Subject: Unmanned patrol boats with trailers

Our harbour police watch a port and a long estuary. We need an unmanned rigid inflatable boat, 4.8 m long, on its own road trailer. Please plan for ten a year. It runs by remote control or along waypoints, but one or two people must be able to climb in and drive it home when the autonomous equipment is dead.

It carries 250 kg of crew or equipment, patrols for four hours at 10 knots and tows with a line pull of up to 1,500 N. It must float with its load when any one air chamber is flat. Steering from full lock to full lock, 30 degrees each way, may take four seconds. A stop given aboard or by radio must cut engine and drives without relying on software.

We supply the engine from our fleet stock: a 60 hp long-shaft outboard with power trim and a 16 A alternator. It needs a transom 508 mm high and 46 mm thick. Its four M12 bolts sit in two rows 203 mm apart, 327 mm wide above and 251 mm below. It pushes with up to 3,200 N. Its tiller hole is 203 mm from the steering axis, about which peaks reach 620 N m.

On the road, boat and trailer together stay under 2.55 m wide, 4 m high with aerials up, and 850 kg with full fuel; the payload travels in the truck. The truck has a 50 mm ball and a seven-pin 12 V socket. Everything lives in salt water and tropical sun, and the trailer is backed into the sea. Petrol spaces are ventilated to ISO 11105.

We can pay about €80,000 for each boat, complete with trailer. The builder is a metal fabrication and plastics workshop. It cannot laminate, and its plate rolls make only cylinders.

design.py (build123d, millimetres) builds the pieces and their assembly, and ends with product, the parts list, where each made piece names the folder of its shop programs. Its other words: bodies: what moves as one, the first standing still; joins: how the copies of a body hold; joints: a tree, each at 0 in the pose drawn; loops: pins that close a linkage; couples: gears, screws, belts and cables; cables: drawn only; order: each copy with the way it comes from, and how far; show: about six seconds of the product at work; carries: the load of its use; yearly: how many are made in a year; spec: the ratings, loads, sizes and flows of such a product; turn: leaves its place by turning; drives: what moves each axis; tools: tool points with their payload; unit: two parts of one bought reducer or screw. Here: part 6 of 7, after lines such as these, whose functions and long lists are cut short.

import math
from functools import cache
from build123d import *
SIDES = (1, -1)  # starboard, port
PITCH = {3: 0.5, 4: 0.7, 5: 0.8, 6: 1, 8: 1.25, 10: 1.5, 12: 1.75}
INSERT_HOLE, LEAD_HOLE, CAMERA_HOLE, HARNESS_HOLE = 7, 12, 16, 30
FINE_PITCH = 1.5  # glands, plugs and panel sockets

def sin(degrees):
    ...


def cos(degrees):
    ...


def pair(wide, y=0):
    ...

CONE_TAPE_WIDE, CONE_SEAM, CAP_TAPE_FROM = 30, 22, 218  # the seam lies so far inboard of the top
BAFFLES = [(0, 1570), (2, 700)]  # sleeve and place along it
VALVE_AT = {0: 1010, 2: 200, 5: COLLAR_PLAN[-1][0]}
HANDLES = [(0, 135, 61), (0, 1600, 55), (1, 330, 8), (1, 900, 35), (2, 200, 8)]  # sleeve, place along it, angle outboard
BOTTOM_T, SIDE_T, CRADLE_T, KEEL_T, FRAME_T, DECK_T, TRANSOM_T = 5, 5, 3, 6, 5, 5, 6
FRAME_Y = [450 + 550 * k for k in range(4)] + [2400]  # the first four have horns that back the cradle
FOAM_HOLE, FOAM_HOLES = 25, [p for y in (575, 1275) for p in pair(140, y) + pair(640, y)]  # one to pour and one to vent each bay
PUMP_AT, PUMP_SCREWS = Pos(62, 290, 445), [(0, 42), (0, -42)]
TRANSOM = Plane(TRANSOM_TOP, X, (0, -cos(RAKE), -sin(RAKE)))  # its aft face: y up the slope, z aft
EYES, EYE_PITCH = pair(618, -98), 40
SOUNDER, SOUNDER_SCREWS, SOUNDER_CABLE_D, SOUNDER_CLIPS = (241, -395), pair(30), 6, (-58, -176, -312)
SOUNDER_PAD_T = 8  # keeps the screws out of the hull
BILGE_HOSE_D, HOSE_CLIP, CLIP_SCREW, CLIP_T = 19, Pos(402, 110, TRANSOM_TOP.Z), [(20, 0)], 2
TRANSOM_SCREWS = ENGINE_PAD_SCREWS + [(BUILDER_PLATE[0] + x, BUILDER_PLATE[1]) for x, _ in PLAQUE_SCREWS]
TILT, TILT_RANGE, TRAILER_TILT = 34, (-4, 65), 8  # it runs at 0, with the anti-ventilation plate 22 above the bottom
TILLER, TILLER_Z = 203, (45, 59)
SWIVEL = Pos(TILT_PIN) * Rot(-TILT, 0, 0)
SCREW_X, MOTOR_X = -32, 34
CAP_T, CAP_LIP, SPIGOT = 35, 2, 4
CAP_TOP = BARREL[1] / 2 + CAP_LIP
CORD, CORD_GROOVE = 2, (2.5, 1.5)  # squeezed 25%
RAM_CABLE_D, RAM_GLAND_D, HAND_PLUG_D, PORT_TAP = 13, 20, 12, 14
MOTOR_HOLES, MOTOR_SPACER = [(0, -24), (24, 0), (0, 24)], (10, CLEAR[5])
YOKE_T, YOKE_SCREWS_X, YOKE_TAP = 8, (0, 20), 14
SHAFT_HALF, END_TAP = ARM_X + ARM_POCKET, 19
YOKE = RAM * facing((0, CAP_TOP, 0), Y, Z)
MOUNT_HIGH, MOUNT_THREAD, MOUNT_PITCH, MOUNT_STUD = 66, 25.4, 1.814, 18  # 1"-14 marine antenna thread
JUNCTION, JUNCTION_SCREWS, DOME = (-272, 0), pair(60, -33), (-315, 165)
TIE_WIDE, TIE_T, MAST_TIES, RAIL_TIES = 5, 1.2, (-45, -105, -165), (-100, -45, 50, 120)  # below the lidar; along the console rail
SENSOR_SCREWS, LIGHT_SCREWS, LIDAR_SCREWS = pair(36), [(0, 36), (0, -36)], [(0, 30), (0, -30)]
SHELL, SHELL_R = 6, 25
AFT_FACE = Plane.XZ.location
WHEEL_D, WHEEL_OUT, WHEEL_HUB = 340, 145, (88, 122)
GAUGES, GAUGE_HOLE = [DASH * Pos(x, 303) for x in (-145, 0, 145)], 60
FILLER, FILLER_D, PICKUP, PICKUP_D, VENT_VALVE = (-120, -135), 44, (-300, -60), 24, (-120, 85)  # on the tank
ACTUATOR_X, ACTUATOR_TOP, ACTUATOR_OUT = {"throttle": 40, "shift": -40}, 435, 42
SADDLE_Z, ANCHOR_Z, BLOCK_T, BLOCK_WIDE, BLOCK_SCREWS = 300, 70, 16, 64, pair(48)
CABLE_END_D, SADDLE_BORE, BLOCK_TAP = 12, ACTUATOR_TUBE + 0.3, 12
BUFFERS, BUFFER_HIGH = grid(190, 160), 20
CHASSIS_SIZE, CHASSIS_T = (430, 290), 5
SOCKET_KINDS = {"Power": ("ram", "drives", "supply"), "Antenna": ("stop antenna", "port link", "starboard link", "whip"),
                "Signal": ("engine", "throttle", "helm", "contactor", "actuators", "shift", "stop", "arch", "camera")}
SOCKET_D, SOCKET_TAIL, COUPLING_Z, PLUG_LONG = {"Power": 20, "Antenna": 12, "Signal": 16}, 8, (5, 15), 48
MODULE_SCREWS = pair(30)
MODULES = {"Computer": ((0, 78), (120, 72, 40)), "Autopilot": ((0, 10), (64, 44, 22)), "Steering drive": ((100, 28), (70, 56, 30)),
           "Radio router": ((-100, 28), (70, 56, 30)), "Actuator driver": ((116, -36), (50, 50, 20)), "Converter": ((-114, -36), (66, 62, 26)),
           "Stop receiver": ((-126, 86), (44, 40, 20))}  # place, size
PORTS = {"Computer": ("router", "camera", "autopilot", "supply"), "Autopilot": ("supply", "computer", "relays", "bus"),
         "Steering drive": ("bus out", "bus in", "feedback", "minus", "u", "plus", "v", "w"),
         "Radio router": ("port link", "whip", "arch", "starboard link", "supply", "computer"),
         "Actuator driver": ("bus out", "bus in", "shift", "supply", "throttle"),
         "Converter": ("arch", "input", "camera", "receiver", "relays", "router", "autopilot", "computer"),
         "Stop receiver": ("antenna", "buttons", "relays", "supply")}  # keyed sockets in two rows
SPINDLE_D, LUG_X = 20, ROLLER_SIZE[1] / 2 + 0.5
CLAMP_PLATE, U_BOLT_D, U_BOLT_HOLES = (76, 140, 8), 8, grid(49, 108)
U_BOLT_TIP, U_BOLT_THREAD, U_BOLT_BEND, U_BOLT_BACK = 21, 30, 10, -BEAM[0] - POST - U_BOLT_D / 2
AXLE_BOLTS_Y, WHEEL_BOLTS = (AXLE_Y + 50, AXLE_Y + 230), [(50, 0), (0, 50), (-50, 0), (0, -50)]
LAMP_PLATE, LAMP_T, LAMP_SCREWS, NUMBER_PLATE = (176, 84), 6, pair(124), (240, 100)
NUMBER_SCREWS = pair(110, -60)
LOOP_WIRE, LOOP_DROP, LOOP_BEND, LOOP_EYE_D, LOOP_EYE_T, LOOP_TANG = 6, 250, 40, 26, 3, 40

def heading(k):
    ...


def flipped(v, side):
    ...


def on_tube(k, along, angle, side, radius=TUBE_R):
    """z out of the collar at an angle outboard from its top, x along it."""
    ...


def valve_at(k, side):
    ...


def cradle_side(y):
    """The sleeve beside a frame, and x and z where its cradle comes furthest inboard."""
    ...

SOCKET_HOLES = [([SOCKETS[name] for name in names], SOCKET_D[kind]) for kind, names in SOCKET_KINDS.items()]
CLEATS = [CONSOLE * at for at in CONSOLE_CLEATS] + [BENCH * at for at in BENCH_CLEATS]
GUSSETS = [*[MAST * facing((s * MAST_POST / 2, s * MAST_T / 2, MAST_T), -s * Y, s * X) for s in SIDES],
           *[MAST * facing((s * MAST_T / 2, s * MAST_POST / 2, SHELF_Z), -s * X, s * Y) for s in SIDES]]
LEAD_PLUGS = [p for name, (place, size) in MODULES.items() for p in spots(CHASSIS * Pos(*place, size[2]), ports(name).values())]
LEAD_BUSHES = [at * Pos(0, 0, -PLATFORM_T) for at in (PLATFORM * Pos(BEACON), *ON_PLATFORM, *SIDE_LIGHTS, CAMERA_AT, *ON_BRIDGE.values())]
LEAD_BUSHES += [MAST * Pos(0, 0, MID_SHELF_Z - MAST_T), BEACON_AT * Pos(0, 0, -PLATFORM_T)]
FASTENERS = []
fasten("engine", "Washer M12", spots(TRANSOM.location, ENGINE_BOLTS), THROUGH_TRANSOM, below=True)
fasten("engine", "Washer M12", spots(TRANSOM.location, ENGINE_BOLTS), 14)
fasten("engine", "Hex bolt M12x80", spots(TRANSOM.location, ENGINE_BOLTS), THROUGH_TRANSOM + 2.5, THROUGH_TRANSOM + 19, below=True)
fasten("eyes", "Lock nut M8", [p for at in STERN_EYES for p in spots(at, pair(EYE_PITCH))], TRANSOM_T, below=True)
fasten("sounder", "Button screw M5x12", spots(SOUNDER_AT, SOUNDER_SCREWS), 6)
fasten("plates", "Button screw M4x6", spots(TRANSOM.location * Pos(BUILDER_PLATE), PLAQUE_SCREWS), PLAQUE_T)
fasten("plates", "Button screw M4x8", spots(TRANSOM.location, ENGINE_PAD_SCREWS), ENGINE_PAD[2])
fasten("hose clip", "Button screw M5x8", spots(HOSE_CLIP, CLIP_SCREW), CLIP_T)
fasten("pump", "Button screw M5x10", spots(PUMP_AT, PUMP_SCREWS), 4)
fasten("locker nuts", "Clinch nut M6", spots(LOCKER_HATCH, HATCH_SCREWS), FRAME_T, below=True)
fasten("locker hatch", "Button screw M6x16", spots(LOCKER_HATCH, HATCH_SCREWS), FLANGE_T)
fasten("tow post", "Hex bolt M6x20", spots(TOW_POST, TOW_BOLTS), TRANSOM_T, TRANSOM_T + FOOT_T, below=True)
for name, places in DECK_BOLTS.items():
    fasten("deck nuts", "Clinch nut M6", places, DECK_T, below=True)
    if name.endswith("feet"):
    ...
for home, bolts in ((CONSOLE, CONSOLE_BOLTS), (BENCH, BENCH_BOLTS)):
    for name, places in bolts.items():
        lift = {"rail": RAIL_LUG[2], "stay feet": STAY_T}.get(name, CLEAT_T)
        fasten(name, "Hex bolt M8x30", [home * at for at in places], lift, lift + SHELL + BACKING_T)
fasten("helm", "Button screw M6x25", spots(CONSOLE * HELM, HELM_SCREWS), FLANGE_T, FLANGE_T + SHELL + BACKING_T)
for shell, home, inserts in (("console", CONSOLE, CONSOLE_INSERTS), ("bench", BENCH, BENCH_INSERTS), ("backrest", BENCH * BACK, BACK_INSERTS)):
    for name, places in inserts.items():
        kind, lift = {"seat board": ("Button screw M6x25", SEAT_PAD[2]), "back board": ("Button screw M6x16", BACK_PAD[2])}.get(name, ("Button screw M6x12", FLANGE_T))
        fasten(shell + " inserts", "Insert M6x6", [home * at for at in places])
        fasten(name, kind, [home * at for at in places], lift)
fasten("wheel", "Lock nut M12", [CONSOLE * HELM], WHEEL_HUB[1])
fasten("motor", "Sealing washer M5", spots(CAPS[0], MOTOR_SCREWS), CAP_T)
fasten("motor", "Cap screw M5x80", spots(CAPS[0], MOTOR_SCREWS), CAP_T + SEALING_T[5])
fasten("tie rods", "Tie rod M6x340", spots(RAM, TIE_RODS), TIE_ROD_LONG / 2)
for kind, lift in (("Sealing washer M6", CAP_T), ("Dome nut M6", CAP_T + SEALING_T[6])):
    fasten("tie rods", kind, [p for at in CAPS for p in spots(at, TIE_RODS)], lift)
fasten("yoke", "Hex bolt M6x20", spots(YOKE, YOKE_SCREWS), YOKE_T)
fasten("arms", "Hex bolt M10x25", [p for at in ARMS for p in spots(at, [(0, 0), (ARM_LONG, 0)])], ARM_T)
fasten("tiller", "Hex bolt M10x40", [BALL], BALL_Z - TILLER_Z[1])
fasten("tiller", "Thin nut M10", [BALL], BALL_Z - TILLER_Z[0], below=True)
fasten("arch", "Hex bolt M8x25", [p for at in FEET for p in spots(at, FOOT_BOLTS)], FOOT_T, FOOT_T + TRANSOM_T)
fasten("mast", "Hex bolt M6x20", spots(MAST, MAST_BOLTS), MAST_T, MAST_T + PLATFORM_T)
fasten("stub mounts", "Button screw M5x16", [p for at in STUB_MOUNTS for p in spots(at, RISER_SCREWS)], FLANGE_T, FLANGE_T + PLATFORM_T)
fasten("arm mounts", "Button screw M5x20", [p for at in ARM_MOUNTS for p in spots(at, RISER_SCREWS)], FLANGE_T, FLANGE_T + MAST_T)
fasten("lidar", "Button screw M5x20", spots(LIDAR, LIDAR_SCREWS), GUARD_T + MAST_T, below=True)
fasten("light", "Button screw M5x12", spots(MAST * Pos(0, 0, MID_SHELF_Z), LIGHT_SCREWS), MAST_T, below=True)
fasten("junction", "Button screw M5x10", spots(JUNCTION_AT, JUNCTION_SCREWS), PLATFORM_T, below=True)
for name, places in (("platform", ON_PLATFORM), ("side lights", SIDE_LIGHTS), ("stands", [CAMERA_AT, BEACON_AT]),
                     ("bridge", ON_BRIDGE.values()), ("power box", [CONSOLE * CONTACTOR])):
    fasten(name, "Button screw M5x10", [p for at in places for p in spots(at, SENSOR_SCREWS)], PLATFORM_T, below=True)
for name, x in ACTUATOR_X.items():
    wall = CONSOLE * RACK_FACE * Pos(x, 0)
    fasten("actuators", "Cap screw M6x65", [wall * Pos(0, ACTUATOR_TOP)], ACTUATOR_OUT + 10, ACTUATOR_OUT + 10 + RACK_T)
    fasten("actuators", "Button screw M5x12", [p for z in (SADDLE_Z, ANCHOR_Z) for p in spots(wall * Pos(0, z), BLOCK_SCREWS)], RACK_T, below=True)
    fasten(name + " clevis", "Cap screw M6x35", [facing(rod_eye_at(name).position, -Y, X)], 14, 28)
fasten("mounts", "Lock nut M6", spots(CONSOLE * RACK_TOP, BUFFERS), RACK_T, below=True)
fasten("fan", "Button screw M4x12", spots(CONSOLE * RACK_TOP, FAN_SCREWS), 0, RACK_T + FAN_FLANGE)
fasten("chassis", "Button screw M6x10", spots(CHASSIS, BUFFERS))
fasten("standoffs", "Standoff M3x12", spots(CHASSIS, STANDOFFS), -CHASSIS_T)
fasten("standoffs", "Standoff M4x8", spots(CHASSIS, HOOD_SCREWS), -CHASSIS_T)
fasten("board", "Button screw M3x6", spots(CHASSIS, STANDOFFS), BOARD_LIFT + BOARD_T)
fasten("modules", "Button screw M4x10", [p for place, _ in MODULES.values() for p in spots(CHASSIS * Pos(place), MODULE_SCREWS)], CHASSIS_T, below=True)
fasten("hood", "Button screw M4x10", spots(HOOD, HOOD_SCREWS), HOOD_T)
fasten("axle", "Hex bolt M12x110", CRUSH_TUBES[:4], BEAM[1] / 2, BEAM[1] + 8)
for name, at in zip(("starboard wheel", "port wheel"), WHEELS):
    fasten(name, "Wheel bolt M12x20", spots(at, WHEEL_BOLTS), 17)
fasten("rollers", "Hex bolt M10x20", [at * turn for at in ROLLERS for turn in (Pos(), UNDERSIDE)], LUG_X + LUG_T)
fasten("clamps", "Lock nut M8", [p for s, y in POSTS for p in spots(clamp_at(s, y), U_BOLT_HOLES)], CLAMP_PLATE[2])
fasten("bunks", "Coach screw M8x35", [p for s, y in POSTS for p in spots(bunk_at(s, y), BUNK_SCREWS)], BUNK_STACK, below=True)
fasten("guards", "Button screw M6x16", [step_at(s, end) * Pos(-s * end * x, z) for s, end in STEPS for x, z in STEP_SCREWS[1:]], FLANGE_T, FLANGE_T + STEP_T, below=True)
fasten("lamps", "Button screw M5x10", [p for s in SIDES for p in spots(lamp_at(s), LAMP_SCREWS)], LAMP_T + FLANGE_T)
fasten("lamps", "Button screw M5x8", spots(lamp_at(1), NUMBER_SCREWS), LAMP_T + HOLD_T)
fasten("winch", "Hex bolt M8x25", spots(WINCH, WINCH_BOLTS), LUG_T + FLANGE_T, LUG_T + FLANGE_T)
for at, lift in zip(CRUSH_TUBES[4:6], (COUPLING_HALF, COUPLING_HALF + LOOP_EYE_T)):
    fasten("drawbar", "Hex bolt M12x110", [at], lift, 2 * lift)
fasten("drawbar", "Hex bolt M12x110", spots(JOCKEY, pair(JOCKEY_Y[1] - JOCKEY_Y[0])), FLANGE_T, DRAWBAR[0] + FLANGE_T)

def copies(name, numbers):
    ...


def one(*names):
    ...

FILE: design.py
def fixings(site):
    """Copy, kind and place of each fastener of a site."""
    counts, found = {}, []
    for where, kind, at in FASTENERS:
        counts[kind] = counts.get(kind, 0) + 1
        if where == site:
            found.append((f"{kind}-{counts[kind]}", kind, at))
    return found


def fixed(*sites):
    return [copy for site in sites for copy, _, _ in fixings(site)]


def point(at, *local):
    return [round(v, 3) for v in (at * Pos(*local)).position]


def way(at, *local):
    return [round(v, 6) for v in ((at * Pos(*(local or (0, 0, 1)))).position - at.position).normalized()]


def put(names, towards, travel, *then):
    """then: further moves, from the place outward."""
    moves = {"path": [[round(v * travel, 2) for v in towards], *map(list, then)]} if then else {"from": [round(v, 6) for v in towards], "travel": travel}
    return {"put": [names] if isinstance(names, str) else names, **moves}


def screw(*sites, then=(), side=(0, 0, 0)):
    """The steps that fit the fasteners of some sites, each along its own axis. then: further moves, for those that come from one side."""
    steps = {}
    for site in sites:
        for copy, kind, at in fixings(site):
            steps.setdefault((sites.index(site), "nut" in kind, kind, tuple(way(at))), []).append(copy)
    return [put(names, key[3], (int(key[2].split("x")[-1]) if "x" in key[2].rpartition(" M")[2] else 18) + 4, *then * (Vector(key[3]).dot(Vector(side)) >= 0))
            for key, names in sorted(steps.items(), key=lambda step: step[0][:2])]


def made(material, finish, *names, **more):
    return {name: {"folder": name.lower().replace(" ", "_").replace("-", "_"), "material": material, "finish": finish, **more} for name in names}


def bought(what, material, finish, grams, *threads, **more):
    return {"bought": what, "material": material, "finish": finish, "grams": grams, **({"threads": sum(threads, [])} if threads else {}), **more}


def thread(d, points, z0, z1, at=Pos(), male=False, pitch=0):
    return [{"male": male, "d": d, "pitch": pitch or PITCH[d], "from": point(at, x, y, z0), "to": point(at, x, y, z1)} for x, y in points]


def joined(how, firsts, seconds):
    return [[a, b, how] for a in ([firsts] if isinstance(firsts, str) else firsts) for b in ([seconds] if isinstance(seconds, str) else seconds)]


def paired(how, firsts, seconds):
    return [[a, b, how] for a, b in zip(firsts, seconds)]


CENTRE = [(0, 0)]
BASE_THREADS = thread(5, SENSOR_SCREWS, 0, 10)
STUD_THREAD = thread(MOUNT_THREAD, CENTRE, 0, MOUNT_STUD + 3, pitch=MOUNT_PITCH)
END_THREADS, SPINDLE_THREADS = [thread(10, CENTRE, half, half - END_TAP) + thread(10, CENTRE, -half, END_TAP - half) for half in (SHAFT_HALF, LUG_X)]
HANDS, RUNS = ("Starboard", "Port"), ("aft", "waist", "shoulder", "fore", "cheek")
CRADLES = [[f"{hand} {run} cradle-1" for run in RUNS] + ["Bow cradle-1"] for hand in HANDS]
SIDE_PLATES = [[f"{run.capitalize()} side-{n}" for run in RUNS] for n in (1, 2)]
SLEEVES = [[f"{hand} waist sleeve-1" if run == "waist" else f"{run.capitalize()} sleeve-{n}" for run in RUNS] + ["Bow sleeve-1"] for n, hand in enumerate(HANDS, 1)]
TAPES = [[f"{run.capitalize()} tape-{n}" for run in (*RUNS[1:], "bow")] for n in (1, 2)]
TAIL_STRAKES = [hand + " tail strake-1" for hand in HANDS]
FRAMES, FLOORS = one("Well frame", "Bench frame", "Console frame", "Battery frame", "Shoulder frame"), one("Locker floor", "Forefoot floor")
BOTTOMS, TIE_DOWNS = one("Starboard bottom", "Port bottom"), one("Aft tie-down", "Forward tie-down")
CHOCK_PADS = copies("Side pad", 2) + copies("Tank pad", 2)
HOLD_DOWNS = {"Tank strap-1": copies("Tank pad", (3, 4, 5, 6)), "Tank strap-2": copies("Tank pad", (7, 8, 9, 10)), "Battery strap-1": ["Strap pad-1", *copies("Side pad", (3, 4))]}
TANK_SEALS = ["Filler seal-1", *copies("Pickup seal", 2)]

PLATE, BAR, STAINLESS, STEEL = "aluminium 5052-H32", "aluminium 6061-T6", "stainless steel 316", "structural steel S355"
HULL_GREY, COLLAR_GREY, ENGINE_GREY, MAST_GREY = "#83837c paint", "#414442 fabric", "#565c66 paint", "#c4c7c9 paint"
OUTBOARD = "outboard motor 60 hp, four-stroke, long shaft, power trim, bevel gearbox 1.85:1"
ROLLER_SCREW = "inverted roller screw 20 x 2.54, stroke 210, 8 kN"
STEERING_MOTOR = "brushless servo motor 57 mm, 12 V, 180 W, 0.5 N m, with spring brake and multi-turn absolute encoder"
TILLER_JOINT = "stainless spherical plain bearing GE 10 FW, 10 x 22 x 12, PTFE-lined"
ACTUATOR = "electric linear actuator 12 V, 250 N, 50 mm/s, stroke 70, with potentiometer, IP66"
CONTROL_CABLE = "high-flex push-pull control cable 33C, bulkhead end with clevis"
HELM_UNIT = "electronic helm 12 V, CAN, with friction brake, 19 mm shaft"
WHEEL = "steering wheel 340 mm, three spokes"
ENGINE_CONTROL = "side-mount engine control 12 V with friction lever, position sensor, key and lanyard switch"
BOW_CAMERA = "bow camera 12 V 6 W on its video server"
COOLING_FAN = "axial fan 80 x 80 x 25, 12 V, 64 m3/h, IP68"
AXLE = "rubber torsion axle 1000 kg with hubs 4 x 100"
SCUPPER = "self-bailing transom scupper 42 mm with non-return flap"
ROAD_WHEEL = "trailer wheel 155/70 R12C"
GAUGE, STOP_BUTTON = "engine instrument 60 mm, 12 V, with back nut", "emergency stop button 22 mm, 2 NC and 1 NO, IP67, for panels to 8 mm"
# The outboard's parts: body, material, finish, grams
OUTBOARD_PARTS = {
    "Starboard clamp bracket": ("hull", "aluminium", ENGINE_GREY, 3600), "Port clamp bracket": ("hull", "aluminium", ENGINE_GREY, 3600),
    "Tilt tube": ("hull", "stainless steel", "stainless steel", 700), "Trim foot pin": ("hull", "stainless steel", "stainless steel", 330), "Anode": ("hull", "zinc", "dark grey paint", 900),
    "Swivel bracket": ("swivel", "aluminium", ENGINE_GREY, 4300), "Trim head pin": ("swivel", "stainless steel", "stainless steel", 230),
    "Anode strap": ("hull", "stainless steel", "stainless steel", 35), "Tilt lever": ("swivel", "stainless steel", "stainless steel", 70),
    "Trim cylinder": ("trim cylinder", "aluminium", "#6d675c paint", 3200), "Trim motor": ("trim cylinder", "steel", "black paint", 900), "Trim rod": ("trim rod", "stainless steel", "chrome", 780),
    "Steering bracket": ("engine", "steel", ENGINE_GREY, 5500), "Leg": ("engine", "aluminium", ENGINE_GREY, 8000), "Mount cover": ("engine", "aluminium", ENGINE_GREY, 500),
    "Apron": ("engine", "PP", ENGINE_GREY, 1000), "Oil sump": ("engine", "aluminium", "dark grey paint", 9000), "Bottom cowl": ("engine", "aluminium", ENGINE_GREY, 5000),
    "Tilt button": ("engine", "PA6", "black plastic", 40), "Flush fitting": ("engine", "PA6", "black plastic", 80), "Cowl latch": ("engine", "aluminium", "dark grey paint", 130),
    "Cowl seal": ("engine", "rubber EPDM", "black rubber", 200), "Top cowl": ("engine", "PA6-GF30", ENGINE_GREY, 4500), "Cylinder block": ("engine", "aluminium", "dark grey paint", 26000),
    "Intake manifold": ("engine", "PA6-GF30", "black plastic", 3000), "Starter motor": ("engine", "steel", "black paint", 2900), "Oil filter": ("engine", "steel", "black paint", 300),
    "Ignition coil": ("engine", "PA6", "black plastic", 400), "Engine controller": ("engine", "PA6", "black plastic", 700), "Cam belt": ("engine", "rubber CR", "black rubber", 60),
    "Gearcase": ("engine", "aluminium", ENGINE_GREY, 8000), "Trim tab": ("engine", "zinc", "zinc", 200), "Water pump": ("engine", "PA6-GF30", "black plastic", 250),
    "Drive shaft bearing": ("engine", "steel", "steel", 50), "Gear bearing": ("engine", "steel", "steel", 220), "Bearing carrier": ("engine", "aluminium", "aluminium", 550),
    "Propeller seal": ("engine", "rubber NBR", "black rubber", 15), "Crankshaft": ("crank", "steel", "steel", 15000), "Pinion": ("crank", "steel", "steel", 80),
    "Camshaft": ("cam", "steel", "steel", 2000), "Bevel gear": (None, "steel", "steel", 400), "Clutch dog": ("propeller", "steel", "steel", 70),
    "Propeller shaft": ("propeller", "stainless steel", "stainless steel", 1100), "Propeller": ("propeller", "aluminium", "#f1eee0 paint", 1600)}
# Screws are A4-80; those without a lock nut are set in thread-locking sealant. Stainless feet on aluminium are bedded in insulating compound.
STANDARDS = {"Hex bolt": "ISO4017", "Button screw": "ISO7380", "Cap screw": "ISO4762", "Lock nut": "ISO10511", "Washer": "ISO7089", "Insert": "INSERT",
             "Clinch nut": "CLINCH", "Standoff": "STANDOFF", "Tie rod": "ROD", "Thin nut": "ISO4035", "Dome nut": "DIN1587", "Sealing washer": "NYLON"}

PIECES = {
    **made(PLATE, HULL_GREY, "Keel", "Stringer", "Transom knee", "Starboard bottom", "Port bottom", "Transom", "Engine plate", "Deck", "Locker bulkhead",
           "Locker top", "Pump pad", "Arch knee", "Thrust beam", "Sounder pad", "Engine pad", "Deck cleat", *[name[:-2] for name in FRAMES + FLOORS + SIDE_PLATES[0] + CRADLES[0] + CRADLES[1]]),
    **made(BAR, HULL_GREY, "Spray rail", "Cable duct", "Deck chock"),
    **made("plywood", HULL_GREY, "Transom core", "Seat board", "Back board"),
    **made("fabric", COLLAR_GREY, "Tail cone", *[name[:-2] for name in SLEEVES[0] + SLEEVES[1] + TAPES[0]], flexible=True),  # polyester coated with synthetic rubber
    **made("fabric", "#5c5e5d fabric", "Seat cover", "Back cover", flexible=True),
    **made("PVC", "#363837 rubber", "Cone cap"),
    **made("rubber EPDM", "#a9ada1 rubber", "Tread patch"),
    **made("foam", "black foam", "Hood gasket", "Strap pad", "Side pad"),  # closed-cell neoprene
    **made("foam", "grey foam", "Seat foam", "Back foam"),
    **made("felt", "#2e2e30 felt", "Bunk carpet"),
    **made("teak", "#8b8b88 paint", "Bunk"),
    **made("HDPE", "#8f938f plastic", "Console", "Bench"),
    **made("HDPE", "#5c5e5d plastic", "Backrest"),
    **made("HDPE", "white plastic", "Fuel tank"),  # fluorinated after moulding, against vapour
    **made("acrylic", "clear", "Windscreen"),
    **made("acrylic", "black plastic", "Stop bezel"),
    **made("ASA", "light grey plastic", "Electronics hood"),
    **made("PA12", "dark grey plastic", "Lidar guard"),
    **made("FR4", "green", "Relay board"),
    **made(STAINLESS, "stainless steel", "Builder plate", "Tow post foot", "Tow post pillar", "Tow post disc", "Tow post head", "Support rod", "Rod spacer", "Support arm", "Ram yoke", "Tiller bush",
           "Arch hoop", "Arch foot", "Arch rung", "Side light plate", "Arch platform", "Mount riser", "Camera stand", "Beacon riser", "Console rail", "Bridge post", "Bridge plate",
           "Rail lug", "Backrest stay", "Stay tube", "Tank strap", "Battery strap", "U-bolt"),
    **made(BAR, "black anodised aluminium", "Ram barrel", "Ram drive cap", "Ram cable cap"),
    **made(BAR, "aluminium", "Motor spacer", "Actuator spacer", "Actuator saddle", "Cable anchor", "Stub post"),
    **made(BAR, MAST_GREY, "Mast post"),
    **made(PLATE, MAST_GREY, "Mast foot", "Mast gusset", "Mast arm", "Mast fork", "Mast shelf", "Mast crown", "Lidar plate"),
    **made(PLATE, "aluminium", "Equipment rack", "Rack leg", "Rack web", "Chassis plate", "Cleat backing", "Rail backing", "Stay backing", "Helm backing"),
    **made(PLATE, "white paint", "Number plate"),
    **made(STEEL, "zinc steel", "Cross beam", "Cross wing", "Side rail", "Nose rail", "Nose tie", "Drawbar", "Roller lug", "Lashing eye", "Bunk post", "Bunk plate",
           "Clamp plate", "Guard step", "Step gusset", "Lamp plate", "Winch post", "Winch plate", "Bow arm", "Crush tube", "Roller spindle", "Trailer plate"),
    **made("foam", "black foam", "Tank pad"),  # closed-cell neoprene
    **{name: bought(OUTBOARD, *data[1:]) for name, data in OUTBOARD_PARTS.items()},
    **{kind: {"bought": f"{STANDARDS[kind.rpartition(' M')[0]]} M{kind.rpartition(' M')[2]}", **({} if kind.startswith(("Insert", "Sealing")) else {"material": STAINLESS, "finish": "stainless steel"})}
       for _, kind, _ in FASTENERS if kind.rpartition(" M")[0] in STANDARDS},
    "Wheel bolt M12x20": bought("wheel bolt M12 x 1.5 x 20, grade 10.9", "steel", "zinc steel", 36, thread(12, CENTRE, 0, -20, male=True, pitch=1.5)),
    "Coach screw M8x35": bought("coach screw DIN 571 8 x 35", STAINLESS, "stainless steel", 16, thread(8, CENTRE, 0, -35, male=True, pitch=-3.6)),
    "Large washer M6": bought("large washer ISO 7093 M6, 6.4 x 18 x 1.6", STAINLESS, "stainless steel", 2.8),
    "Bilge pump": bought("bilge pump 12 V 3 A with level switch", "ABS", "white plastic", 420),
    "Buoyancy foam": bought("two-part polyurethane pouring resin for closed-cell foam, 35 kg/m3", "foam", "beige foam", 850),
    "Deck plug": bought("blanking plug for a 25 mm hole", "PA6", "grey plastic", 4),
    "Hatch": bought("access hatch 360 x 230 with gasket", "ASA", "#767a77 plastic", 800),
    "Service hatch": bought("screw-on access cover 466 x 294 with gasket", "ASA", "#767a77 plastic", 1200),
    "Louvre vent": bought("louvre vent 140 x 116", "ASA", "#767a77 plastic", 100),
    "Hose clip": bought("rubber-lined P-clip 19 mm", STAINLESS, "stainless steel", 12),
    **{name: bought("cable tie 4.8 x 160, UV-proof", "PA6", "black plastic", 1, flexible=True) for name in ("Mast tie", "Rail tie")},
    **{name: bought(what, "rubber EPDM", "black rubber", grams) for name, what, grams in (
        ("Lead bush", "cable bush for a 12 mm hole", 1), ("Duct bush", "conduit end bush 66 mm", 8), ("Slot edging", "edge protection strip 8 x 2, cut to length", 9),
        ("Camera grommet", "grommet for a 16 mm hole, 3 mm panel", 2), ("Harness grommet", f"grommet for a {HARNESS_HOLE} mm hole, 12 mm panel", 5))},
    **{name + " seal": bought(f"fuel tank grommet for a {d} mm spigot", "rubber NBR", "black rubber", 10) for name, d in (("Filler", FILLER_D), ("Pickup", PICKUP_D))},
    "Stern eye": bought("stern eye, U-bolt M8 with plate", STAINLESS, "stainless steel", 80, thread(8, pair(EYE_PITCH), 0, -20, male=True)),
    "Scupper": bought(SCUPPER, "ASA", "#b5b2a6 plastic", 45),
    "Scupper flap": bought(SCUPPER, "rubber EPDM", "black rubber", 3),
    "Cable clip": bought("cable clip 6 mm on a bonding stud", STAINLESS, "stainless steel", 4),
    "Drain plug": bought("drain socket 25 mm with plug", "PA6", "black plastic", 25),
    "Echo sounder": bought("transom echo sounder transducer with bracket", "PA6", "black plastic", 350),
    "Inflation valve": bought("collar inflation valve with relief at 0.3 bar and bonding flange", "PVC", "grey plastic", 60),
    "Grab handle": bought("moulded collar handle on its patch", "rubber CR", "black rubber", 120),
    **{name: bought(f"rubber-coated fabric tape {wide} mm, cut to length", "fabric", COLLAR_GREY, grams, flexible=True)
       for name, wide, grams in (("Cone tape", CONE_TAPE_WIDE, 35), ("Aft hinge tape", 100, 170), ("Waist hinge tape", 100, 135))},
    "Rubbing strake": bought("rubbing strake profile 64 x 16, cut to length", "rubber CR", "#77797a rubber", 7500),
    **{hand + " tail strake": bought("rubbing strake profile 40 x 16, cut to length", "rubber CR", "#77797a rubber", 130) for hand in HANDS},
    "Ram shaft": bought(ROLLER_SCREW, "stainless steel", "chrome", 1330, END_THREADS),
    "Screw tube": bought(ROLLER_SCREW, "steel", "steel", 1270),
    "Bearing inner ring": bought("ball bearing 6007-2RS C4, 35 x 62 x 14", "steel", "steel", 70),
    "Bearing outer ring": bought("ball bearing 6007-2RS C4, 35 x 62 x 14", "steel", "steel", 85),
    "Rod seal": bought("rod wiper 20 x 30 x 7 in a press-in metal case", "stainless steel", "stainless steel", 6),
    "Cap seal": bought(f"rubber cord {CORD} mm, vulcanised into a loop", "rubber NBR", "black rubber", 1),
    "Bearing shim": bought("shim DIN 988 50 x 62 x 0.3", "steel", "steel", 2),
    "Screw pulley": bought("timing pulley HTD 5M, 36 teeth, 15 wide, bore 40 with flat", "aluminium", "aluminium", 70),
    "Motor pulley": bought("timing pulley HTD 5M, 18 teeth, 15 wide, bore 8 with flat", "aluminium", "aluminium", 30),
    "Ram belt": bought("timing belt HTD 270-5M-15", "rubber CR", "black rubber", 16),
    "Steering stator": bought(STEERING_MOTOR, "steel", "black paint", 1050, thread(5, MOTOR_HOLES, 0, -10)),
    "Steering rotor": bought(STEERING_MOTOR, "steel", "steel", 420),
    "Steering brake": bought(STEERING_MOTOR, "steel", "steel", 400),
    "Steering encoder": bought(STEERING_MOTOR, "PA6", "black plastic", 50),
    "Cable gland": bought("cable gland M20 x 1.5, cable 7 to 13 mm, nylon, IP68", "PA6", "black plastic", 12, thread(RAM_GLAND_D, CENTRE, 0, -8, male=True, pitch=FINE_PITCH)),
    "Screw plug": bought("screw plug DIN 908 M12 x 1.5 with sealing ring", STAINLESS, "stainless steel", 14, thread(HAND_PLUG_D, CENTRE, 0, -12, male=True, pitch=FINE_PITCH)),
    "Guide bush": bought("wrapped composite bush 20 x 23 x 15", "mild steel strip with sintered bronze and PTFE lining", "tin-plated steel", 11.4),
    "Tiller ball": bought(TILLER_JOINT, "stainless steel", "stainless steel", 13),
    "Tiller race": bought(TILLER_JOINT, "stainless steel", "stainless steel", 8),
    "Side light": bought("LED side light 12 V 2 W, green to starboard and red to port", "PC", "#3c3e44 plastic", 150, BASE_THREADS),
    "Ratchet mount": bought('ratchet antenna mount 1"-14', STAINLESS, "stainless steel", 520, thread(MOUNT_THREAD, CENTRE, MOUNT_HIGH, MOUNT_HIGH + MOUNT_STUD, male=True, pitch=MOUNT_PITCH)),
    "Antenna clamp": bought("collinear link antenna 1.6 m with U-bolt pole clamp", "aluminium", "aluminium", 250),
    "Long antenna": bought("collinear link antenna 1.6 m with U-bolt pole clamp", "glass fibre", "white plastic", 900),
    "Beacon": bought("LED beacon 12 V 10 W, red", "PC", "#d81f3c plastic", 600, BASE_THREADS),
    "Thermal camera": bought("thermal camera 12 V 5 W, Ethernet", "aluminium", "#ebe6cf paint", 700, BASE_THREADS),
    "Can antenna": bought("multiband can antenna for the radio stop", "ASA", "#d6d4cf plastic", 300, BASE_THREADS),
    "Floodlamp": bought("LED floodlamp 12 V 18 W on its foot", "aluminium", "white paint", 550, BASE_THREADS),
    "Junction box": bought("junction box IP67 with Ethernet switch 12 V 4 W", "aluminium", "#c9c3b2 paint", 900, thread(5, JUNCTION_SCREWS, 0, 10)),
    "Dome camera": bought("dome camera 12 V 12 W, Ethernet", "PC", "black plastic", 1600, BASE_THREADS),
    "Lidar": bought("lidar 32 beams, 24 V 16 W, Ethernet", "aluminium", "#e8e6e0 paint", 480, thread(5, LIDAR_SCREWS, 0, 10)),
    "All-round light": bought("LED all-round light 12 V 2 W", "PC", "white plastic", 160, thread(5, LIGHT_SCREWS, 0, 10)),
    "Satellite antenna": bought('satellite positioning antenna, 1"-14', "ASA", "#f1efe2 plastic", 200, STUD_THREAD),
    "Weather sensor": bought('ultrasonic weather sensor 12 V 1 W, 1"-14', "ASA", "white plastic", 330, STUD_THREAD),
    "Bow camera": bought(BOW_CAMERA, "aluminium", "#2f3033 paint", 900),
    "Camera base": bought(BOW_CAMERA, "aluminium", "#d9dadb paint", 600, BASE_THREADS),
    "Compass": bought("electronic compass 12 V 1 W, CAN", "ASA", "black plastic", 500, BASE_THREADS),
    "Link whip": bought("UHF whip antenna with foot", "PA6", "black plastic", 150, BASE_THREADS),
    "Radio whip": bought("VHF whip antenna 1.1 m with side mount", "glass fibre", "white plastic", 400),
    "Chart plotter": bought("chart plotter 7 inch, 12 V 10 W, on its bracket", "PC", "#33363b plastic", 1100),
    "Radio display": bought("VHF and AIS set 12 V 6 W, on its bracket", "PC", "#33363b plastic", 1000),
    "Gauge": bought(GAUGE, "PC", "#2b2c2e plastic", 160, thread(GAUGE_HOLE - 1, CENTRE, 0, -50, male=True, pitch=2)),
    "Gauge nut": bought(GAUGE, "PA6", "black plastic", 10, thread(GAUGE_HOLE - 1, CENTRE, -SHELL, -SHELL - 10, pitch=2)),
    "Stop button": bought(STOP_BUTTON, "PA6", "red plastic", 56, thread(22, CENTRE, 0, -48, male=True, pitch=1.5)),
    "Stop button nut": bought(STOP_BUTTON, "PA6", "grey plastic", 4, thread(22, CENTRE, -SHELL, -SHELL - 6, pitch=1.5)),
    "Switch panel": bought("switch panel, four rockers with breakers, 12 V 15 A", "ABS", "#3d4042 plastic", 260),
    "Battery isolator": bought("two-circuit battery isolator 12 V 300 A", "PC", "#a82a30 plastic", 280),
    "Helm unit": bought(HELM_UNIT, "aluminium", "black paint", 1900),
    "Helm shaft": bought(HELM_UNIT, "stainless steel", "stainless steel", 560, thread(12, CENTRE, WHEEL_HUB[1], WHEEL_HUB[1] + 16, male=True)),
    "Wheel spokes": bought(WHEEL, "aluminium", "#e4e5e2 paint", 650),
    "Wheel rim": bought(WHEEL, "PVC", "black plastic", 700),
    "Wheel cap": bought("steering wheel hub cap 62 mm", "ABS", "black plastic", 25),
    "Lever box": bought(ENGINE_CONTROL, "ABS", "#2c2d2f plastic", 1600),
    "Engine lever": bought(ENGINE_CONTROL, "aluminium", "#2c2d2f paint", 500),
    "Fuel filler": bought("deck filler for 38 mm hose, with cap", "acetal", "chrome", 120),
    "Tank neck": bought("barbed tank inlet for 38 mm hose", "acetal", "black plastic", 40),
    "Filler hose": bought("fuel hump hose ISO 7840 A2, bore 38, 100 long", "rubber NBR", "black rubber", 100),
    "Hose clamp": bought("worm-drive hose clip 40 to 60 mm", STAINLESS, "stainless steel", 22),
    "Vent valve": bought("tank vent valve with float, for 16 mm hose", "acetal", "black plastic", 35),
    "Tank breather": bought("tank breather with flame screen, for 16 mm hose", "acetal", "black plastic", 45),
    "Fuel pickup": bought("fuel pickup with level sender and anti-siphon valve", "acetal", "black plastic", 90),
    "Fuel filter": bought("water-separating fuel filter with primer and shut-off in its head", "aluminium", "white paint", 800),
    "Battery": bought("AGM battery 12 V 75 Ah", "lead, PP case", "black plastic", 24000),
    "Start fuse": bought("battery terminal clamp with 175 A fuse and insulating cover", "PA6", "red plastic", 120),
    "House fuse": bought("battery terminal clamp with 80 A and 5 A fuses and insulating cover", "PA6", "red plastic", 130),
    "Fan frame": bought(COOLING_FAN, "PBT-GF30", "black plastic", 44),
    "Fan rotor": bought(COOLING_FAN, "PBT-GF30", "dark grey plastic", 30),
    "Power box": bought("power box 12 V, ignition-protected: charge relay, 100 A drive contactor, 5 A latching stop relay and five fused two-pole outlets with plugs", "PA6", "black plastic", 1100, BASE_THREADS),
    **{f"{kind} {half}": bought(f"keyed {what}, IP67, {half}", "brass", "nickel", grams, *threads)
       for kind, what, grams in (("Power", "circular connector M20, 40 A with signal pins", 45), ("Signal", "circular connector M16, 20 A", 28), ("Antenna", "coaxial connector M12, 50 ohm", 14))
       for half, threads in (("socket", [thread(SOCKET_D[kind], CENTRE, *ends, male=True, pitch=FINE_PITCH) for ends in ((0, -SOCKET_TAIL), COUPLING_Z)]),
                             ("plug", [thread(SOCKET_D[kind], CENTRE, *COUPLING_Z, pitch=FINE_PITCH)]))},
    "Lead plug": bought("keyed crimp plug housing", "PA6", "white plastic", 1),
    "Actuator housing": bought(ACTUATOR, "aluminium", "aluminium", 700),
    "Actuator rod": bought(ACTUATOR, "stainless steel", "chrome", 240),
    "Cable sleeve": bought(CONTROL_CABLE, "stainless steel", "stainless steel", 50, thread(CABLE_END_D, CENTRE, 0, -BLOCK_T, male=True)),
    "Cable clevis": bought(CONTROL_CABLE, "stainless steel", "stainless steel", 80),
    "Rubber mount": bought("rubber buffer mount 25 x 20 M6, stud and tapped hole", "rubber CR", "black rubber", 28, thread(6, CENTRE, 0, -14, male=True), thread(6, CENTRE, BUFFER_HIGH, BUFFER_HIGH - 7)),
    **{name: bought(what, "aluminium", "black paint", grams, thread(4, MODULE_SCREWS, 0, 10)) for name, what, grams in (
        ("Computer", "fanless mission computer 12 V 25 W", 600), ("Autopilot", "autopilot with inertial sensor and five switched outputs, 12 V 3 W", 80),
        ("Steering drive", "brushless servo drive 12 V, 20 A, 40 A peak, CAN, with brake output", 180), ("Radio router", "mesh radio and router 12 V 15 W", 200),
        ("Actuator driver", "two-channel motor driver 12 V, 10 A each, CAN, with position inputs", 60), ("Converter", "isolated converter 12 V to 12 V 15 A and 24 V 1.5 A, with seven fused outputs", 240),
        ("Stop receiver", "radio stop receiver 12 V 1 W, with a 2 A contact that opens on command or loss of signal and a second that closes only on command", 60))},
    "Keel roller": bought("keel roller 60 x 270, bore 20.5", "rubber NR", "black rubber", 780),
    "Torsion axle": bought(AXLE, "steel", "zinc steel", 24000),
    "Wheel hub": bought(AXLE, "cast iron", "zinc steel", 2700, thread(12, WHEEL_BOLTS, 12, -4, pitch=1.5)),
    "Road rim": bought(ROAD_WHEEL, "steel", "#c9cacb paint", 5500),
    "Tyre": bought(ROAD_WHEEL, "rubber NR", "black rubber", 6500),
    "Mudguard": bought("trailer mudguard for 12 and 13 inch wheels", "PP", "black plastic", 1300),
    "Rear reflector": bought("self-adhesive reflector 72 mm, red", "acrylic", "#e0173f plastic", 30),
    "Side reflector": bought("self-adhesive reflector 96 x 44, amber", "acrylic", "#f0a040 plastic", 35),
    "Tail lamp": bought("LED trailer lamp 12 V 3 W, submersible", "PC", "#cfc8b4 plastic", 180),
    "Trailer plug": bought("seven-pin trailer plug, 12 V supply from the vehicle, in its stick-on holder", "PA6", "black plastic", 90),
    "Winch": bought("hand winch 500 kg with strap and ratchet", "steel", "zinc steel", 2800),
    "Bow stop": bought("bow stop block for 40 mm tube", "rubber NR", "black rubber", 300),
    "Coupling": bought("trailer coupling for a 50 mm ball, 80 mm drawbar", "steel", "zinc steel", 2300),
    "Safety loop": bought(f"trailer safety loop, {LOOP_WIRE} mm wire rope with two M12 eyes, 20 kN", "steel", "zinc steel", 110),
    "Jockey wheel": bought("jockey wheel 48 mm with clamp", "steel", "zinc steel", 5200),
    "Strap ratchet": bought("ratchet buckle for 30 mm webbing, 800 kg", "steel", "zinc steel", 280),
    **{name: bought("tie-down strap, 30 mm webbing", "fabric", "#cfe04a fabric", 250, flexible=True) for name in ("Aft tie-down", "Forward tie-down")},
}
BLOCK_THREADS = thread(5, [(x, BLOCK_T / 2) for x, _ in BLOCK_SCREWS], 0, -BLOCK_TAP, AFT_FACE)
YOKE_TAPS = [(x, CAP_T / 2) for x in YOKE_SCREWS_X]
for name, threads in {
        "Transom": thread(5, CLIP_SCREW, 0, -TRANSOM_T, TRANSOM.location.inverse() * HOSE_CLIP) + thread(4, TRANSOM_SCREWS, 0, -TRANSOM_T),
        "Pump pad": thread(5, PUMP_SCREWS, 0, -FRAME_T),
        "Sounder pad": thread(5, SOUNDER_SCREWS, SOUNDER_PAD_T, 0), "Support rod": END_THREADS, "Stub post": STUD_THREAD,
        "Steering bracket": thread(10, [(0, TILLER)], *TILLER_Z[::-1]), "Roller spindle": SPINDLE_THREADS,
        **{name: thread(6, YOKE_TAPS, -up * CAP_TOP, up * (YOKE_TAP - CAP_TOP), AFT_FACE) + thread(port, [(MOTOR_X, 0)], CAP_T, CAP_T - PORT_TAP, pitch=FINE_PITCH)
           for name, up, port in (("Ram drive cap", 1, HAND_PLUG_D), ("Ram cable cap", -1, RAM_GLAND_D))},
        "Actuator saddle": BLOCK_THREADS, "Cable anchor": BLOCK_THREADS + thread(CABLE_END_D, [(0, ACTUATOR_OUT)], BLOCK_T, 0),
        "Chassis plate": [tap for points, d in SOCKET_HOLES for tap in thread(d, points, 0, CHASSIS_T, pitch=FINE_PITCH)],
        "U-bolt": thread(U_BOLT_D, pair(2 * U_BOLT_HOLES[0][0]), U_BOLT_TIP, U_BOLT_TIP - U_BOLT_THREAD, male=True),
        "Lamp plate": thread(5, LAMP_SCREWS + NUMBER_SCREWS, LAMP_T, 0)}.items():
    PIECES[name]["threads"] = threads


def outboard(body):
    return [copy for name, data in OUTBOARD_PARTS.items() if data[0] == body for copy in copies(name, 2 if name in ("Anode strap", "Mount cover", "Ignition coil", "Gear bearing") else 1)]


BODIES = {
    "hull": outboard("hull"),
    "swivel": outboard("swivel"),
    "arms": one("Support rod", "Ram shaft") + copies("Rod spacer", 2) + copies("Support arm", 2) + fixed("arms"),
    "trim cylinder": outboard("trim cylinder"), "trim rod": outboard("trim rod"),
    "engine": outboard("engine") + one("Tiller ball") + copies("Tiller bush", 2) + fixed("tiller"),
    "crank": outboard("crank"), "cam": outboard("cam"), "propeller": outboard("propeller") + ["Bevel gear-1"], "astern gear": ["Bevel gear-2"],
    "ram": one("Ram barrel", "Ram drive cap", "Ram cable cap", "Ram yoke", "Ram belt", "Steering stator", "Steering brake", "Steering encoder", "Cable gland", "Screw plug", "Tiller race")
    + copies("Guide bush", 2) + copies("Bearing outer ring", 2) + copies("Rod seal", 2) + copies("Cap seal", 2) + copies("Bearing shim", 2) + copies("Motor spacer", 3) + fixed("motor", "tie rods", "yoke"),
    "fan": one("Fan rotor"),
    "screw": one("Screw tube", "Screw pulley") + copies("Bearing inner ring", 2),
    "steering rotor": one("Steering rotor", "Motor pulley"),
    **{name + " rod": [f"Actuator rod-{n}", f"Cable clevis-{n}"] + fixed(name + " clevis") for n, name in enumerate(ACTUATOR_X, 1)},
    "wheel": one("Helm shaft", "Wheel spokes", "Wheel rim", "Wheel cap") + fixed("wheel"),
    "lever": one("Engine lever"),
    **{f"keel roller {n}": [f"Keel roller-{n}"] for n in (1, 2, 3)},
    **{name: [f"Wheel hub-{n}", f"Road rim-{n}", f"Tyre-{n}"] + fixed(name) for n, name in enumerate(("starboard wheel", "port wheel"), 1)},
}

STRINGERS, HOOPS, WINGS = copies("Stringer", 2), copies("Arch hoop", 2), copies("Cross wing", 6)
JOINS = [
    # hull, MIG
    *joined("weld", ["Keel-1", *STRINGERS, *BOTTOMS], FRAMES + ["Transom-1"]), *joined("weld", BOTTOMS, one("Keel", "Locker bulkhead")),
    *paired("weld", STRINGERS, BOTTOMS), *paired("weld", copies("Spray rail", 2), BOTTOMS), *paired("weld", copies("Transom knee", 2), STRINGERS),
    *joined("weld", "Transom-1", copies("Transom knee", 2) + copies("Aft side", 2)), *joined("weld", copies("Cable duct", 2), FRAMES[:3:2]),
    *joined("weld", "Keel-1", one("Pump pad", "Locker bulkhead")), *joined("weld", "Locker bulkhead-1", one("Deck", "Locker top")),
    *joined("weld", FLOORS, ["Keel-1", *BOTTOMS]), *joined("weld", "Locker bulkhead-1", STRINGERS), *joined("weld", "Deck-1", ["Keel-1", *STRINGERS, *FRAMES]),
    *[[name, sides[k], "weld"] for sides in SIDE_PLATES for name, k in zip(FRAMES + FLOORS, (0, 0, 1, 1, 1, 2, 3))],
    *[[name, cradles[cradle_side(y)[0]], "weld"] for cradles in CRADLES for name, y in zip(FRAMES, FRAME_Y[:-1])],
    *joined("weld", "Deck-1", copies("Deck chock", 4) + copies("Aft side", 2) + copies("Waist side", 2)), *joined("weld", "Locker top-1", SIDE_PLATES[0][2:] + SIDE_PLATES[1][2:]),
    *joined("weld", "Transom-1", copies("Arch knee", 2) + one("Thrust beam", "Sounder pad", "Starboard aft cradle", "Port aft cradle")), *paired("weld", copies("Arch knee", 2), BOTTOMS),
    *joined("weld", "Thrust beam-1", STRINGERS), *joined("weld", copies("Cheek side", 2), one("Keel", "Bow cradle")), ["Pump pad-1", BOTTOMS[0], "weld"],
    *joined("weld", copies("Shoulder side", 2), one("Deck", "Locker bulkhead")), *[join for cradles in CRADLES for join in paired("weld", cradles, cradles[1:])],
    *[join for bottom, sides, cradles in zip(BOTTOMS, SIDE_PLATES, CRADLES) for join in joined("weld", bottom, sides) + paired("weld", sides, sides[1:]) + paired("weld", sides, cradles)],
    *joined("glue", "Transom-1", one("Transom core", "Drain plug") + copies("Scupper", 2)),
    *paired("glue", copies("Buoyancy foam", 4), BOTTOMS * 2),  # poured foam sticks by itself
    *joined("glue", "Deck-1", copies("Deck plug", len(FOAM_HOLES))), *joined("glue", "Transom-1", copies("Cable clip", len(SOUNDER_CLIPS))),
    # cable ways
    *paired("glue", copies("Duct bush", 2) + ["Slot edging-1"], copies("Cable duct", 2) + ["Deck-1"]),
    *paired("glue", copies("Lead bush", 13), ["Arch platform-1"] * 5 + copies("Side light plate", 2) + one("Camera stand", *["Bridge plate"] * 3, "Mast shelf", "Beacon riser")),
    *joined("tie", copies("Mast tie", len(MAST_TIES)), "Mast crown-1"), *joined("tie", copies("Rail tie", len(RAIL_TIES)), "Console rail-1"),
    *paired("snap", copies("Harness grommet", 2) + ["Camera grommet-1"], one("Transom", "Transom", "Arch platform")),
    # collar, two-part neoprene adhesive
    *[join for sleeves, tapes, cradles in zip(SLEEVES, TAPES, CRADLES) for join in paired("glue", tapes, sleeves) + paired("glue", tapes, sleeves[1:]) + paired("glue", sleeves[:5], cradles)],
    ["Bow sleeve-1", "Bow cradle-1", "glue"], *joined("glue", "Rubbing strake-1", SLEEVES[0] + SLEEVES[1][:5]),
    *paired("glue", copies("Tail cone", 2) * 4, copies("Aft sleeve", 2) + copies("Cone cap", 2) + copies("Cone tape", 2) + TAIL_STRAKES),
    *[[f"{run} hinge tape-{n + 1}", parts[n][k], "glue"] for k, run in enumerate(("Aft", "Waist")) for n in (0, 1) for parts in (SLEEVES, CRADLES)],
    *paired("glue", copies("Tail cone", range(3, 7)), copies("Aft sleeve", 2) + copies("Shoulder sleeve", 2)),
    *paired("glue", copies("Inflation valve", 5), copies("Aft sleeve", 2) + copies("Shoulder sleeve", 2) + ["Bow sleeve-1"]),
    *paired("glue", copies("Tread patch", 24), ["Aft sleeve-1"] * 12 + ["Aft sleeve-2"] * 12),
    *paired("glue", copies("Grab handle", 10), [sleeves[k] for sleeves in SLEEVES for k, _, _ in HANDLES]),
    # steering ram: the pulleys go on warm. Both bearings are pressed onto the loose screw tube by their inner rings, between two sleeves that clear the shaft;
    # the caps, warmed to 80 C, then slide over the outer rings, so no force passes through the balls
    *paired("press", copies("Bearing outer ring", 2) + copies("Guide bush", 2) + copies("Rod seal", 2), one("Ram drive cap", "Ram cable cap") * 3), ["Tiller race-1", "Ram yoke-1", "press"],
    *joined("press", "Screw tube-1", copies("Bearing inner ring", 2) + ["Screw pulley-1"]), ["Motor pulley-1", "Steering rotor-1", "press"],
    # arch, mast, rail and posts, TIG
    *joined("weld", HOOPS, copies("Arch foot", 2) + copies("Arch rung", 4) + copies("Side light plate", 2) + ["Arch platform-1"]),
    *joined("weld", "Arch platform-1", copies("Mount riser", 2) + one("Camera stand", "Beacon riser")), *paired("clamp", copies("Antenna clamp", 2) * 2, copies("Stub post", 2) + copies("Long antenna", 2)),
    *joined("weld", "Mast post-1", one("Mast foot", "Mast arm", "Mast fork") + copies("Mast gusset", 4)),
    *paired("weld", copies("Mast gusset", 4), one("Mast foot", "Mast foot", "Mast arm", "Mast arm")),
    *paired("weld", one("Mast fork", "Mast shelf", "Mast crown"), one("Mast shelf", "Mast crown", "Lidar plate")),
    *joined("weld", copies("Tow post pillar", 3), one("Tow post foot", "Tow post disc")), ["Tow post head-1", "Tow post disc-1", "weld"],
    *joined("weld", copies("Bridge post", 2), one("Console rail", "Bridge plate")), *joined("weld", "Stay tube-1", copies("Backrest stay", 2)),
    *joined("weld", "Console rail-1", copies("Rail lug", 2)),
    # furniture and electrics
    ["Rack leg-1", "Equipment rack-1", "weld"], *joined("weld", "Rack web-1", one("Equipment rack", "Rack leg")), *paired("clamp", one("Start fuse", "House fuse"), copies("Battery", 2)),

    *paired("press", copies("Lead plug", len(LEAD_PLUGS)), [name + "-1" for name in MODULES for _ in PORTS[name]]),
    *joined("press", "Console-1", fixed("console inserts")), *joined("press", "Bench-1", fixed("bench inserts")), *joined("press", "Backrest-1", fixed("backrest inserts")),
    *joined("press", "Deck-1", fixed("deck nuts")), *joined("press", "Chassis plate-1", fixed("standoffs")), *joined("press", "Locker top-1", fixed("locker nuts")),
    *paired("glue", CHOCK_PADS, copies("Deck chock", 4)), *[join for strap, pads in HOLD_DOWNS.items() for join in joined("glue", pads, strap)],
    *joined("snap", TANK_SEALS, "Fuel tank-1"), *paired("press", one("Tank neck", "Fuel pickup", "Vent valve"), TANK_SEALS),
    *joined("clamp", copies("Hose clamp", 4) + one("Tank neck", "Fuel filler"), "Filler hose-1"),
    *joined("glue", "Seat foam-1", one("Seat board", "Seat cover")), *joined("glue", "Back foam-1", one("Back board", "Back cover")), ["Wheel cap-1", "Wheel spokes-1", "press"],
    # trailer, MIG
    *paired("weld", WINGS, copies("Cross beam", (1, 1, 2, 2, 3, 3))), *paired("weld", copies("Roller lug", 6), copies("Cross beam", (1, 1, 2, 2, 3, 3))),
    *paired("weld", WINGS + copies("Nose rail", 2) + copies("Step gusset", 8) + copies("Lamp plate", 2), copies("Side rail", 2) * 9),
    *paired("weld", copies("Step gusset", 8), copies("Guard step", 4) * 2),
    *joined("weld", copies("Nose rail", 2), one("Nose tie", "Drawbar")), *joined("weld", "Drawbar-1", one("Nose tie", "Winch post")),
    *joined("weld", "Winch post-1", one("Winch plate", "Bow arm")), *joined("weld", "Cross beam-1", copies("Lashing eye", 2)),
    *paired("weld", copies("Bunk post", 4), copies("Bunk plate", 4)), *paired("glue", copies("Bunk carpet", 2), copies("Bunk", 2)), ["Bow stop-1", "Bow arm-1", "press"],
    *paired("weld", copies("Crush tube", 8), copies("Side rail", (1, 1, 2, 2)) + ["Drawbar-1"] * 4),  # dressed flush
    ["Trailer plate-1", "Cross wing-2", "weld"], ["Trailer plug-1", "Drawbar-1", "glue"],
    *paired("tie", TIE_DOWNS, copies("Strap ratchet", 2)),
    *paired("glue", copies("Rear reflector", 2) + copies("Side reflector", 2), copies("Guard step", 2) + copies("Side rail", 2)),
    *[join for k, strap in enumerate(TIE_DOWNS) for join in joined("tie", strap, copies("Side rail", 2) + [sleeves[k] for sleeves in SLEEVES])],
]

ABOVE, BELOW, AHEAD, ASTERN = (0, 0, 1), (0, 0, -1), (0, 1, 0), (0, -1, 0)
OUTBOARD_WAYS, OUT_OF_WELL = [(1, 0, 0), (-1, 0, 0)], [(0, 450, 0), (0, 0, 500)]
OFF_TRANSOM, UP_TRANSOM, OUT_OF_FOOT = way(TRANSOM.location), way(TRANSOM.location, 0, 1, 0), (0, 0, -1000)


def group(name, first, *steps):
    return {"group": name, "steps": [{"put": [first] if isinstance(first, str) else first}, *steps]}


def singly(names, ways, travel):
    return [put(name, towards, travel) for name, towards in zip(names, ways * len(names))]


def bolt_through(site):
    """Bolts from outside a moulding, nuts through its open foot."""
    return [put(step["put"], step["from"], 60, OUT_OF_FOOT) if "nut" in step["put"][0] else step for step in screw(site)]


def cleats(shell, numbers):
    return [step for n in numbers for step in (put(f"Deck cleat-{n}", way(CLEATS[n - 1]), 40),
                                               put(f"Cleat backing-{n}", way(CLEATS[n - 1], 0, 0, -1), 60, (0, 20 if n % 2 else -20, 0), OUT_OF_FOOT))] + bolt_through(shell + " cleats")


ORDER = [
    group("trailer frame", "Side rail-1", put(WINGS[::2], (-1, 0, 0), 100), put(copies("Cross beam", 3), (-1, 0, 0), 100), put(WINGS[1::2], (-1, 0, 0), 100),
          put("Side rail-2", (-1, 0, 0), 100), put(copies("Nose rail", 2), ABOVE, 120), *singly(one("Nose tie", "Drawbar", "Winch post", "Winch plate"), [ABOVE], 120),
          put("Bow arm-1", ASTERN, 60), put(copies("Roller lug", 6) + copies("Lamp plate", 2) + ["Trailer plate-1"], ASTERN, 80), put(copies("Lashing eye", 2), ABOVE, 60),
          *singly(copies("Step gusset", 8) + copies("Guard step", 4), OUTBOARD_WAYS, 250), put(copies("Crush tube", 4), ABOVE, 100), put(copies("Crush tube", range(5, 9)), (1, 0, 0), 100)),
    *[group(f"roller {n}", f"Roller spindle-{n}", put(f"Keel roller-{n}", (1, 0, 0), 290)) for n in (1, 2, 3)],
    *[group(f"bunk post {n}", f"Bunk post-{n}", put(f"Bunk plate-{n}", ABOVE, 40)) for n in (1, 2, 3, 4)],
    group("deck", "Deck-1", *screw("deck nuts")), group("locker top", "Locker top-1", *screw("locker nuts")),
    group("hull", "Keel-1", put(FRAMES + FLOORS + ["Locker bulkhead-1"], ABOVE, 260), put(STRINGERS, ABOVE, 120), put(copies("Cable duct", 2), ASTERN, 1200),
          *singly(BOTTOMS, [BELOW], 500), put(copies("Spray rail", 2), BELOW, 60), put(copies("Arch knee", 2) + one("Thrust beam", "Pump pad"), ABOVE, 200),
          put("Transom-1", ASTERN, 300), put("Sounder pad-1", OFF_TRANSOM, 40), put(copies("Transom knee", 2), AHEAD, 150, (0, 0, 500)),
          *singly(SIDE_PLATES[0] + SIDE_PLATES[1], [ABOVE], 200), put("@deck", ABOVE, 400), put("@locker top", ABOVE, 200), put(copies("Deck chock", 4), ABOVE, 100),
          *singly(CRADLES[0][:5] + CRADLES[1], [ABOVE], 60)),
    group("tow post", "Tow post foot-1", put(copies("Tow post pillar", 3), ABOVE, 40), *singly(one("Tow post disc", "Tow post head"), [ABOVE], 40)),
    group("collar", "Bow sleeve-1", *[step for n, side in enumerate(SIDES) for k in (4, 3, 2, 1, 0) for step in (
        put(TAPES[n][k], flipped(-heading(k + 1), side), 300), put(SLEEVES[n][k], flipped(-heading(k), side), 300),
        *[put(f"Tail cone-{2 * b + n + 3}", flipped(-heading(k), side), along + 200) for b, (host, along) in enumerate(BAFFLES) if host == k])],
        put(copies("Tail cone", 2), -heading(0), 100), put(copies("Cone tape", 2), -heading(0), 280), put(copies("Cone cap", 2), -heading(0), 80),
        *singly(copies("Inflation valve", 5), [way(valve_at(k, s)) for k in VALVE_AT for s in SIDES], 60),
        put(copies("Tread patch", 24), ABOVE, 100), *singly(copies("Grab handle", 10), [way(on_tube(*place, s)) for s in SIDES for place in HANDLES], 60),
        {"put": ["Rubbing strake-1"], "in_place": "wound"}, *singly(TAIL_STRAKES, OUTBOARD_WAYS, 200)),
    group("ram", "Ram drive cap-1", put("Guide bush-1", (-1, 0, 0), 40), put(one("Bearing shim", "Cap seal"), (-1, 0, 0), 30), put(copies("Motor spacer", 3), (-1, 0, 0), 40),
          group("screw", one("Screw tube", "Ram shaft"), put("Screw pulley-1", (1, 0, 0), 140),
                *[put([f"Bearing outer ring-{n}", f"Bearing inner ring-{n}"], towards, 220) for n, towards in enumerate(OUTBOARD_WAYS, 1)]), put("@screw", (-1, 0, 0), 120),
          group("motor", one("Steering stator", "Steering rotor", "Steering brake", "Steering encoder"), put("Motor pulley-1", (1, 0, 0), 40)), put("@motor", (-1, 0, 0), 450),
          {"put": ["Ram belt-1"], "in_place": "wound"}, *screw("motor"), put("Ram barrel-1", (-1, 0, 0), 460),
          group("cable cap", "Ram cable cap-1", put("Guide bush-2", (1, 0, 0), 40), put(["Bearing shim-2", "Cap seal-2"], (1, 0, 0), 30)), put("@cable cap", (-1, 0, 0), 220), *screw("tie rods"),
          *singly(copies("Rod seal", 2), OUTBOARD_WAYS, 200), *singly(one("Screw plug", "Cable gland"), OUTBOARD_WAYS, 30),
          group("yoke", "Ram yoke-1", put(one("Tiller race", "Tiller ball"), way(YOKE, 0, 0, -1), 20)), put("@yoke", way(YOKE), 40), *screw("yoke")),
    group("outboard", [copy for body in BODIES for copy in outboard(body)] + copies("Bevel gear", 2),
          put("Support rod-1", (1, 0, 0), 450), *singly(copies("Rod spacer", 2), OUTBOARD_WAYS, 150), put("Tiller bush-1", way(SWIVEL), 15), put("@ram", way(SWIVEL, 0, 1, 0), 300),
          *singly(copies("Support arm", 2), OUTBOARD_WAYS, 30), *screw("arms"), put("Tiller bush-2", way(SWIVEL), 15),
          screw("tiller")[0], put(fixed("tiller")[1], way(SWIVEL, 0, 0, -1), 9, (-120, 0, 0), (0, 200 * sin(TILT), 200 * cos(TILT)), (-400, 0, 0))),
    group("mast", "Mast foot-1", put("Mast post-1", ABOVE, 60), put("Mast arm-1", ABOVE, 220), *singly(copies("Mast gusset", 4), [way(at, 1, 0, 0) for at in GUSSETS], 80),
          *singly(one("Mast fork", "Mast shelf", "Mast crown", "Lidar plate", "Lidar guard"), [ABOVE], 60), put("Lidar-1", (sin(25), -cos(25), 0), 140),
          *screw("lidar"), put("Lead bush-12", BELOW, 10, (0, -80, 0)), put("All-round light-1", ASTERN, 120), *screw("light"), put(copies("Ratchet mount", (3, 4)), ABOVE, 60), *screw("arm mounts"),
          put(one("Satellite antenna", "Weather sensor"), ABOVE, 40), {"put": copies("Mast tie", len(MAST_TIES)), "in_place": "tied"}),
    group("arch", "Arch hoop-1", put(copies("Arch rung", 4), AHEAD, 60), put("Arch hoop-2", AHEAD, 200), put(copies("Arch foot", 2), BELOW, 40),
          *singly(copies("Side light plate", 2), OUTBOARD_WAYS, 80), put("Arch platform-1", ABOVE, 60), put(copies("Mount riser", 2) + one("Camera stand", "Beacon riser"), ABOVE, 60),
          *singly(copies("Lead bush", 7), [way(at, 0, 0, -1) for at in LEAD_BUSHES], 40), put(copies("Lead bush", (8, 13)), BELOW, 10, (0, -80, 0)),
          put(one("Beacon", "Can antenna", "Thermal camera") + copies("Floodlamp", 2), ABOVE, 120), put("Dome camera-1", AHEAD, 200),
          *singly(copies("Side light", 2), OUTBOARD_WAYS, 80), *screw("platform", then=[(0, 0, -26), (0, -200, 0)], side=(0, 0, -1)), *screw("side lights"),
          put(fixed("stands"), BELOW, 320), put("Camera grommet-1", ABOVE, 15, (0, -80, 0)), put("Junction box-1", BELOW, 60), *screw("junction"),
          put(copies("Ratchet mount", 2), ABOVE, 60), screw("stub mounts")[0], put(fixed("stub mounts")[1::2], BELOW, 9, (0, -120, 0)), put(copies("Stub post", 2), ABOVE, 40),
          *[put([f"Antenna clamp-{n}", f"Long antenna-{n}"], ABOVE, 260) for n in (1, 2)], put("@mast", ABOVE, 200),
          put(fixed("mast")[:4:2], ABOVE, 24, (0, -200, 0)), put(fixed("mast")[4::2], ABOVE, 24), screw("mast")[1]),
    group("case", "Chassis plate-1", put(fixed("standoffs"), BELOW, 20), *[put(copies(kind + " socket", len(names)), BELOW, 20) for kind, names in SOCKET_KINDS.items()],
          put(one(*MODULES), ABOVE, 40), *screw("modules"), put("Relay board-1", ABOVE, 60), *screw("board"), put(copies("Rubber mount", 4), BELOW, 30), *screw("chassis"),
          put(copies("Lead plug", len(LEAD_PLUGS)), ABOVE, 20), *singly(one("Hood gasket", "Electronics hood"), [ABOVE], 100), *screw("hood")),
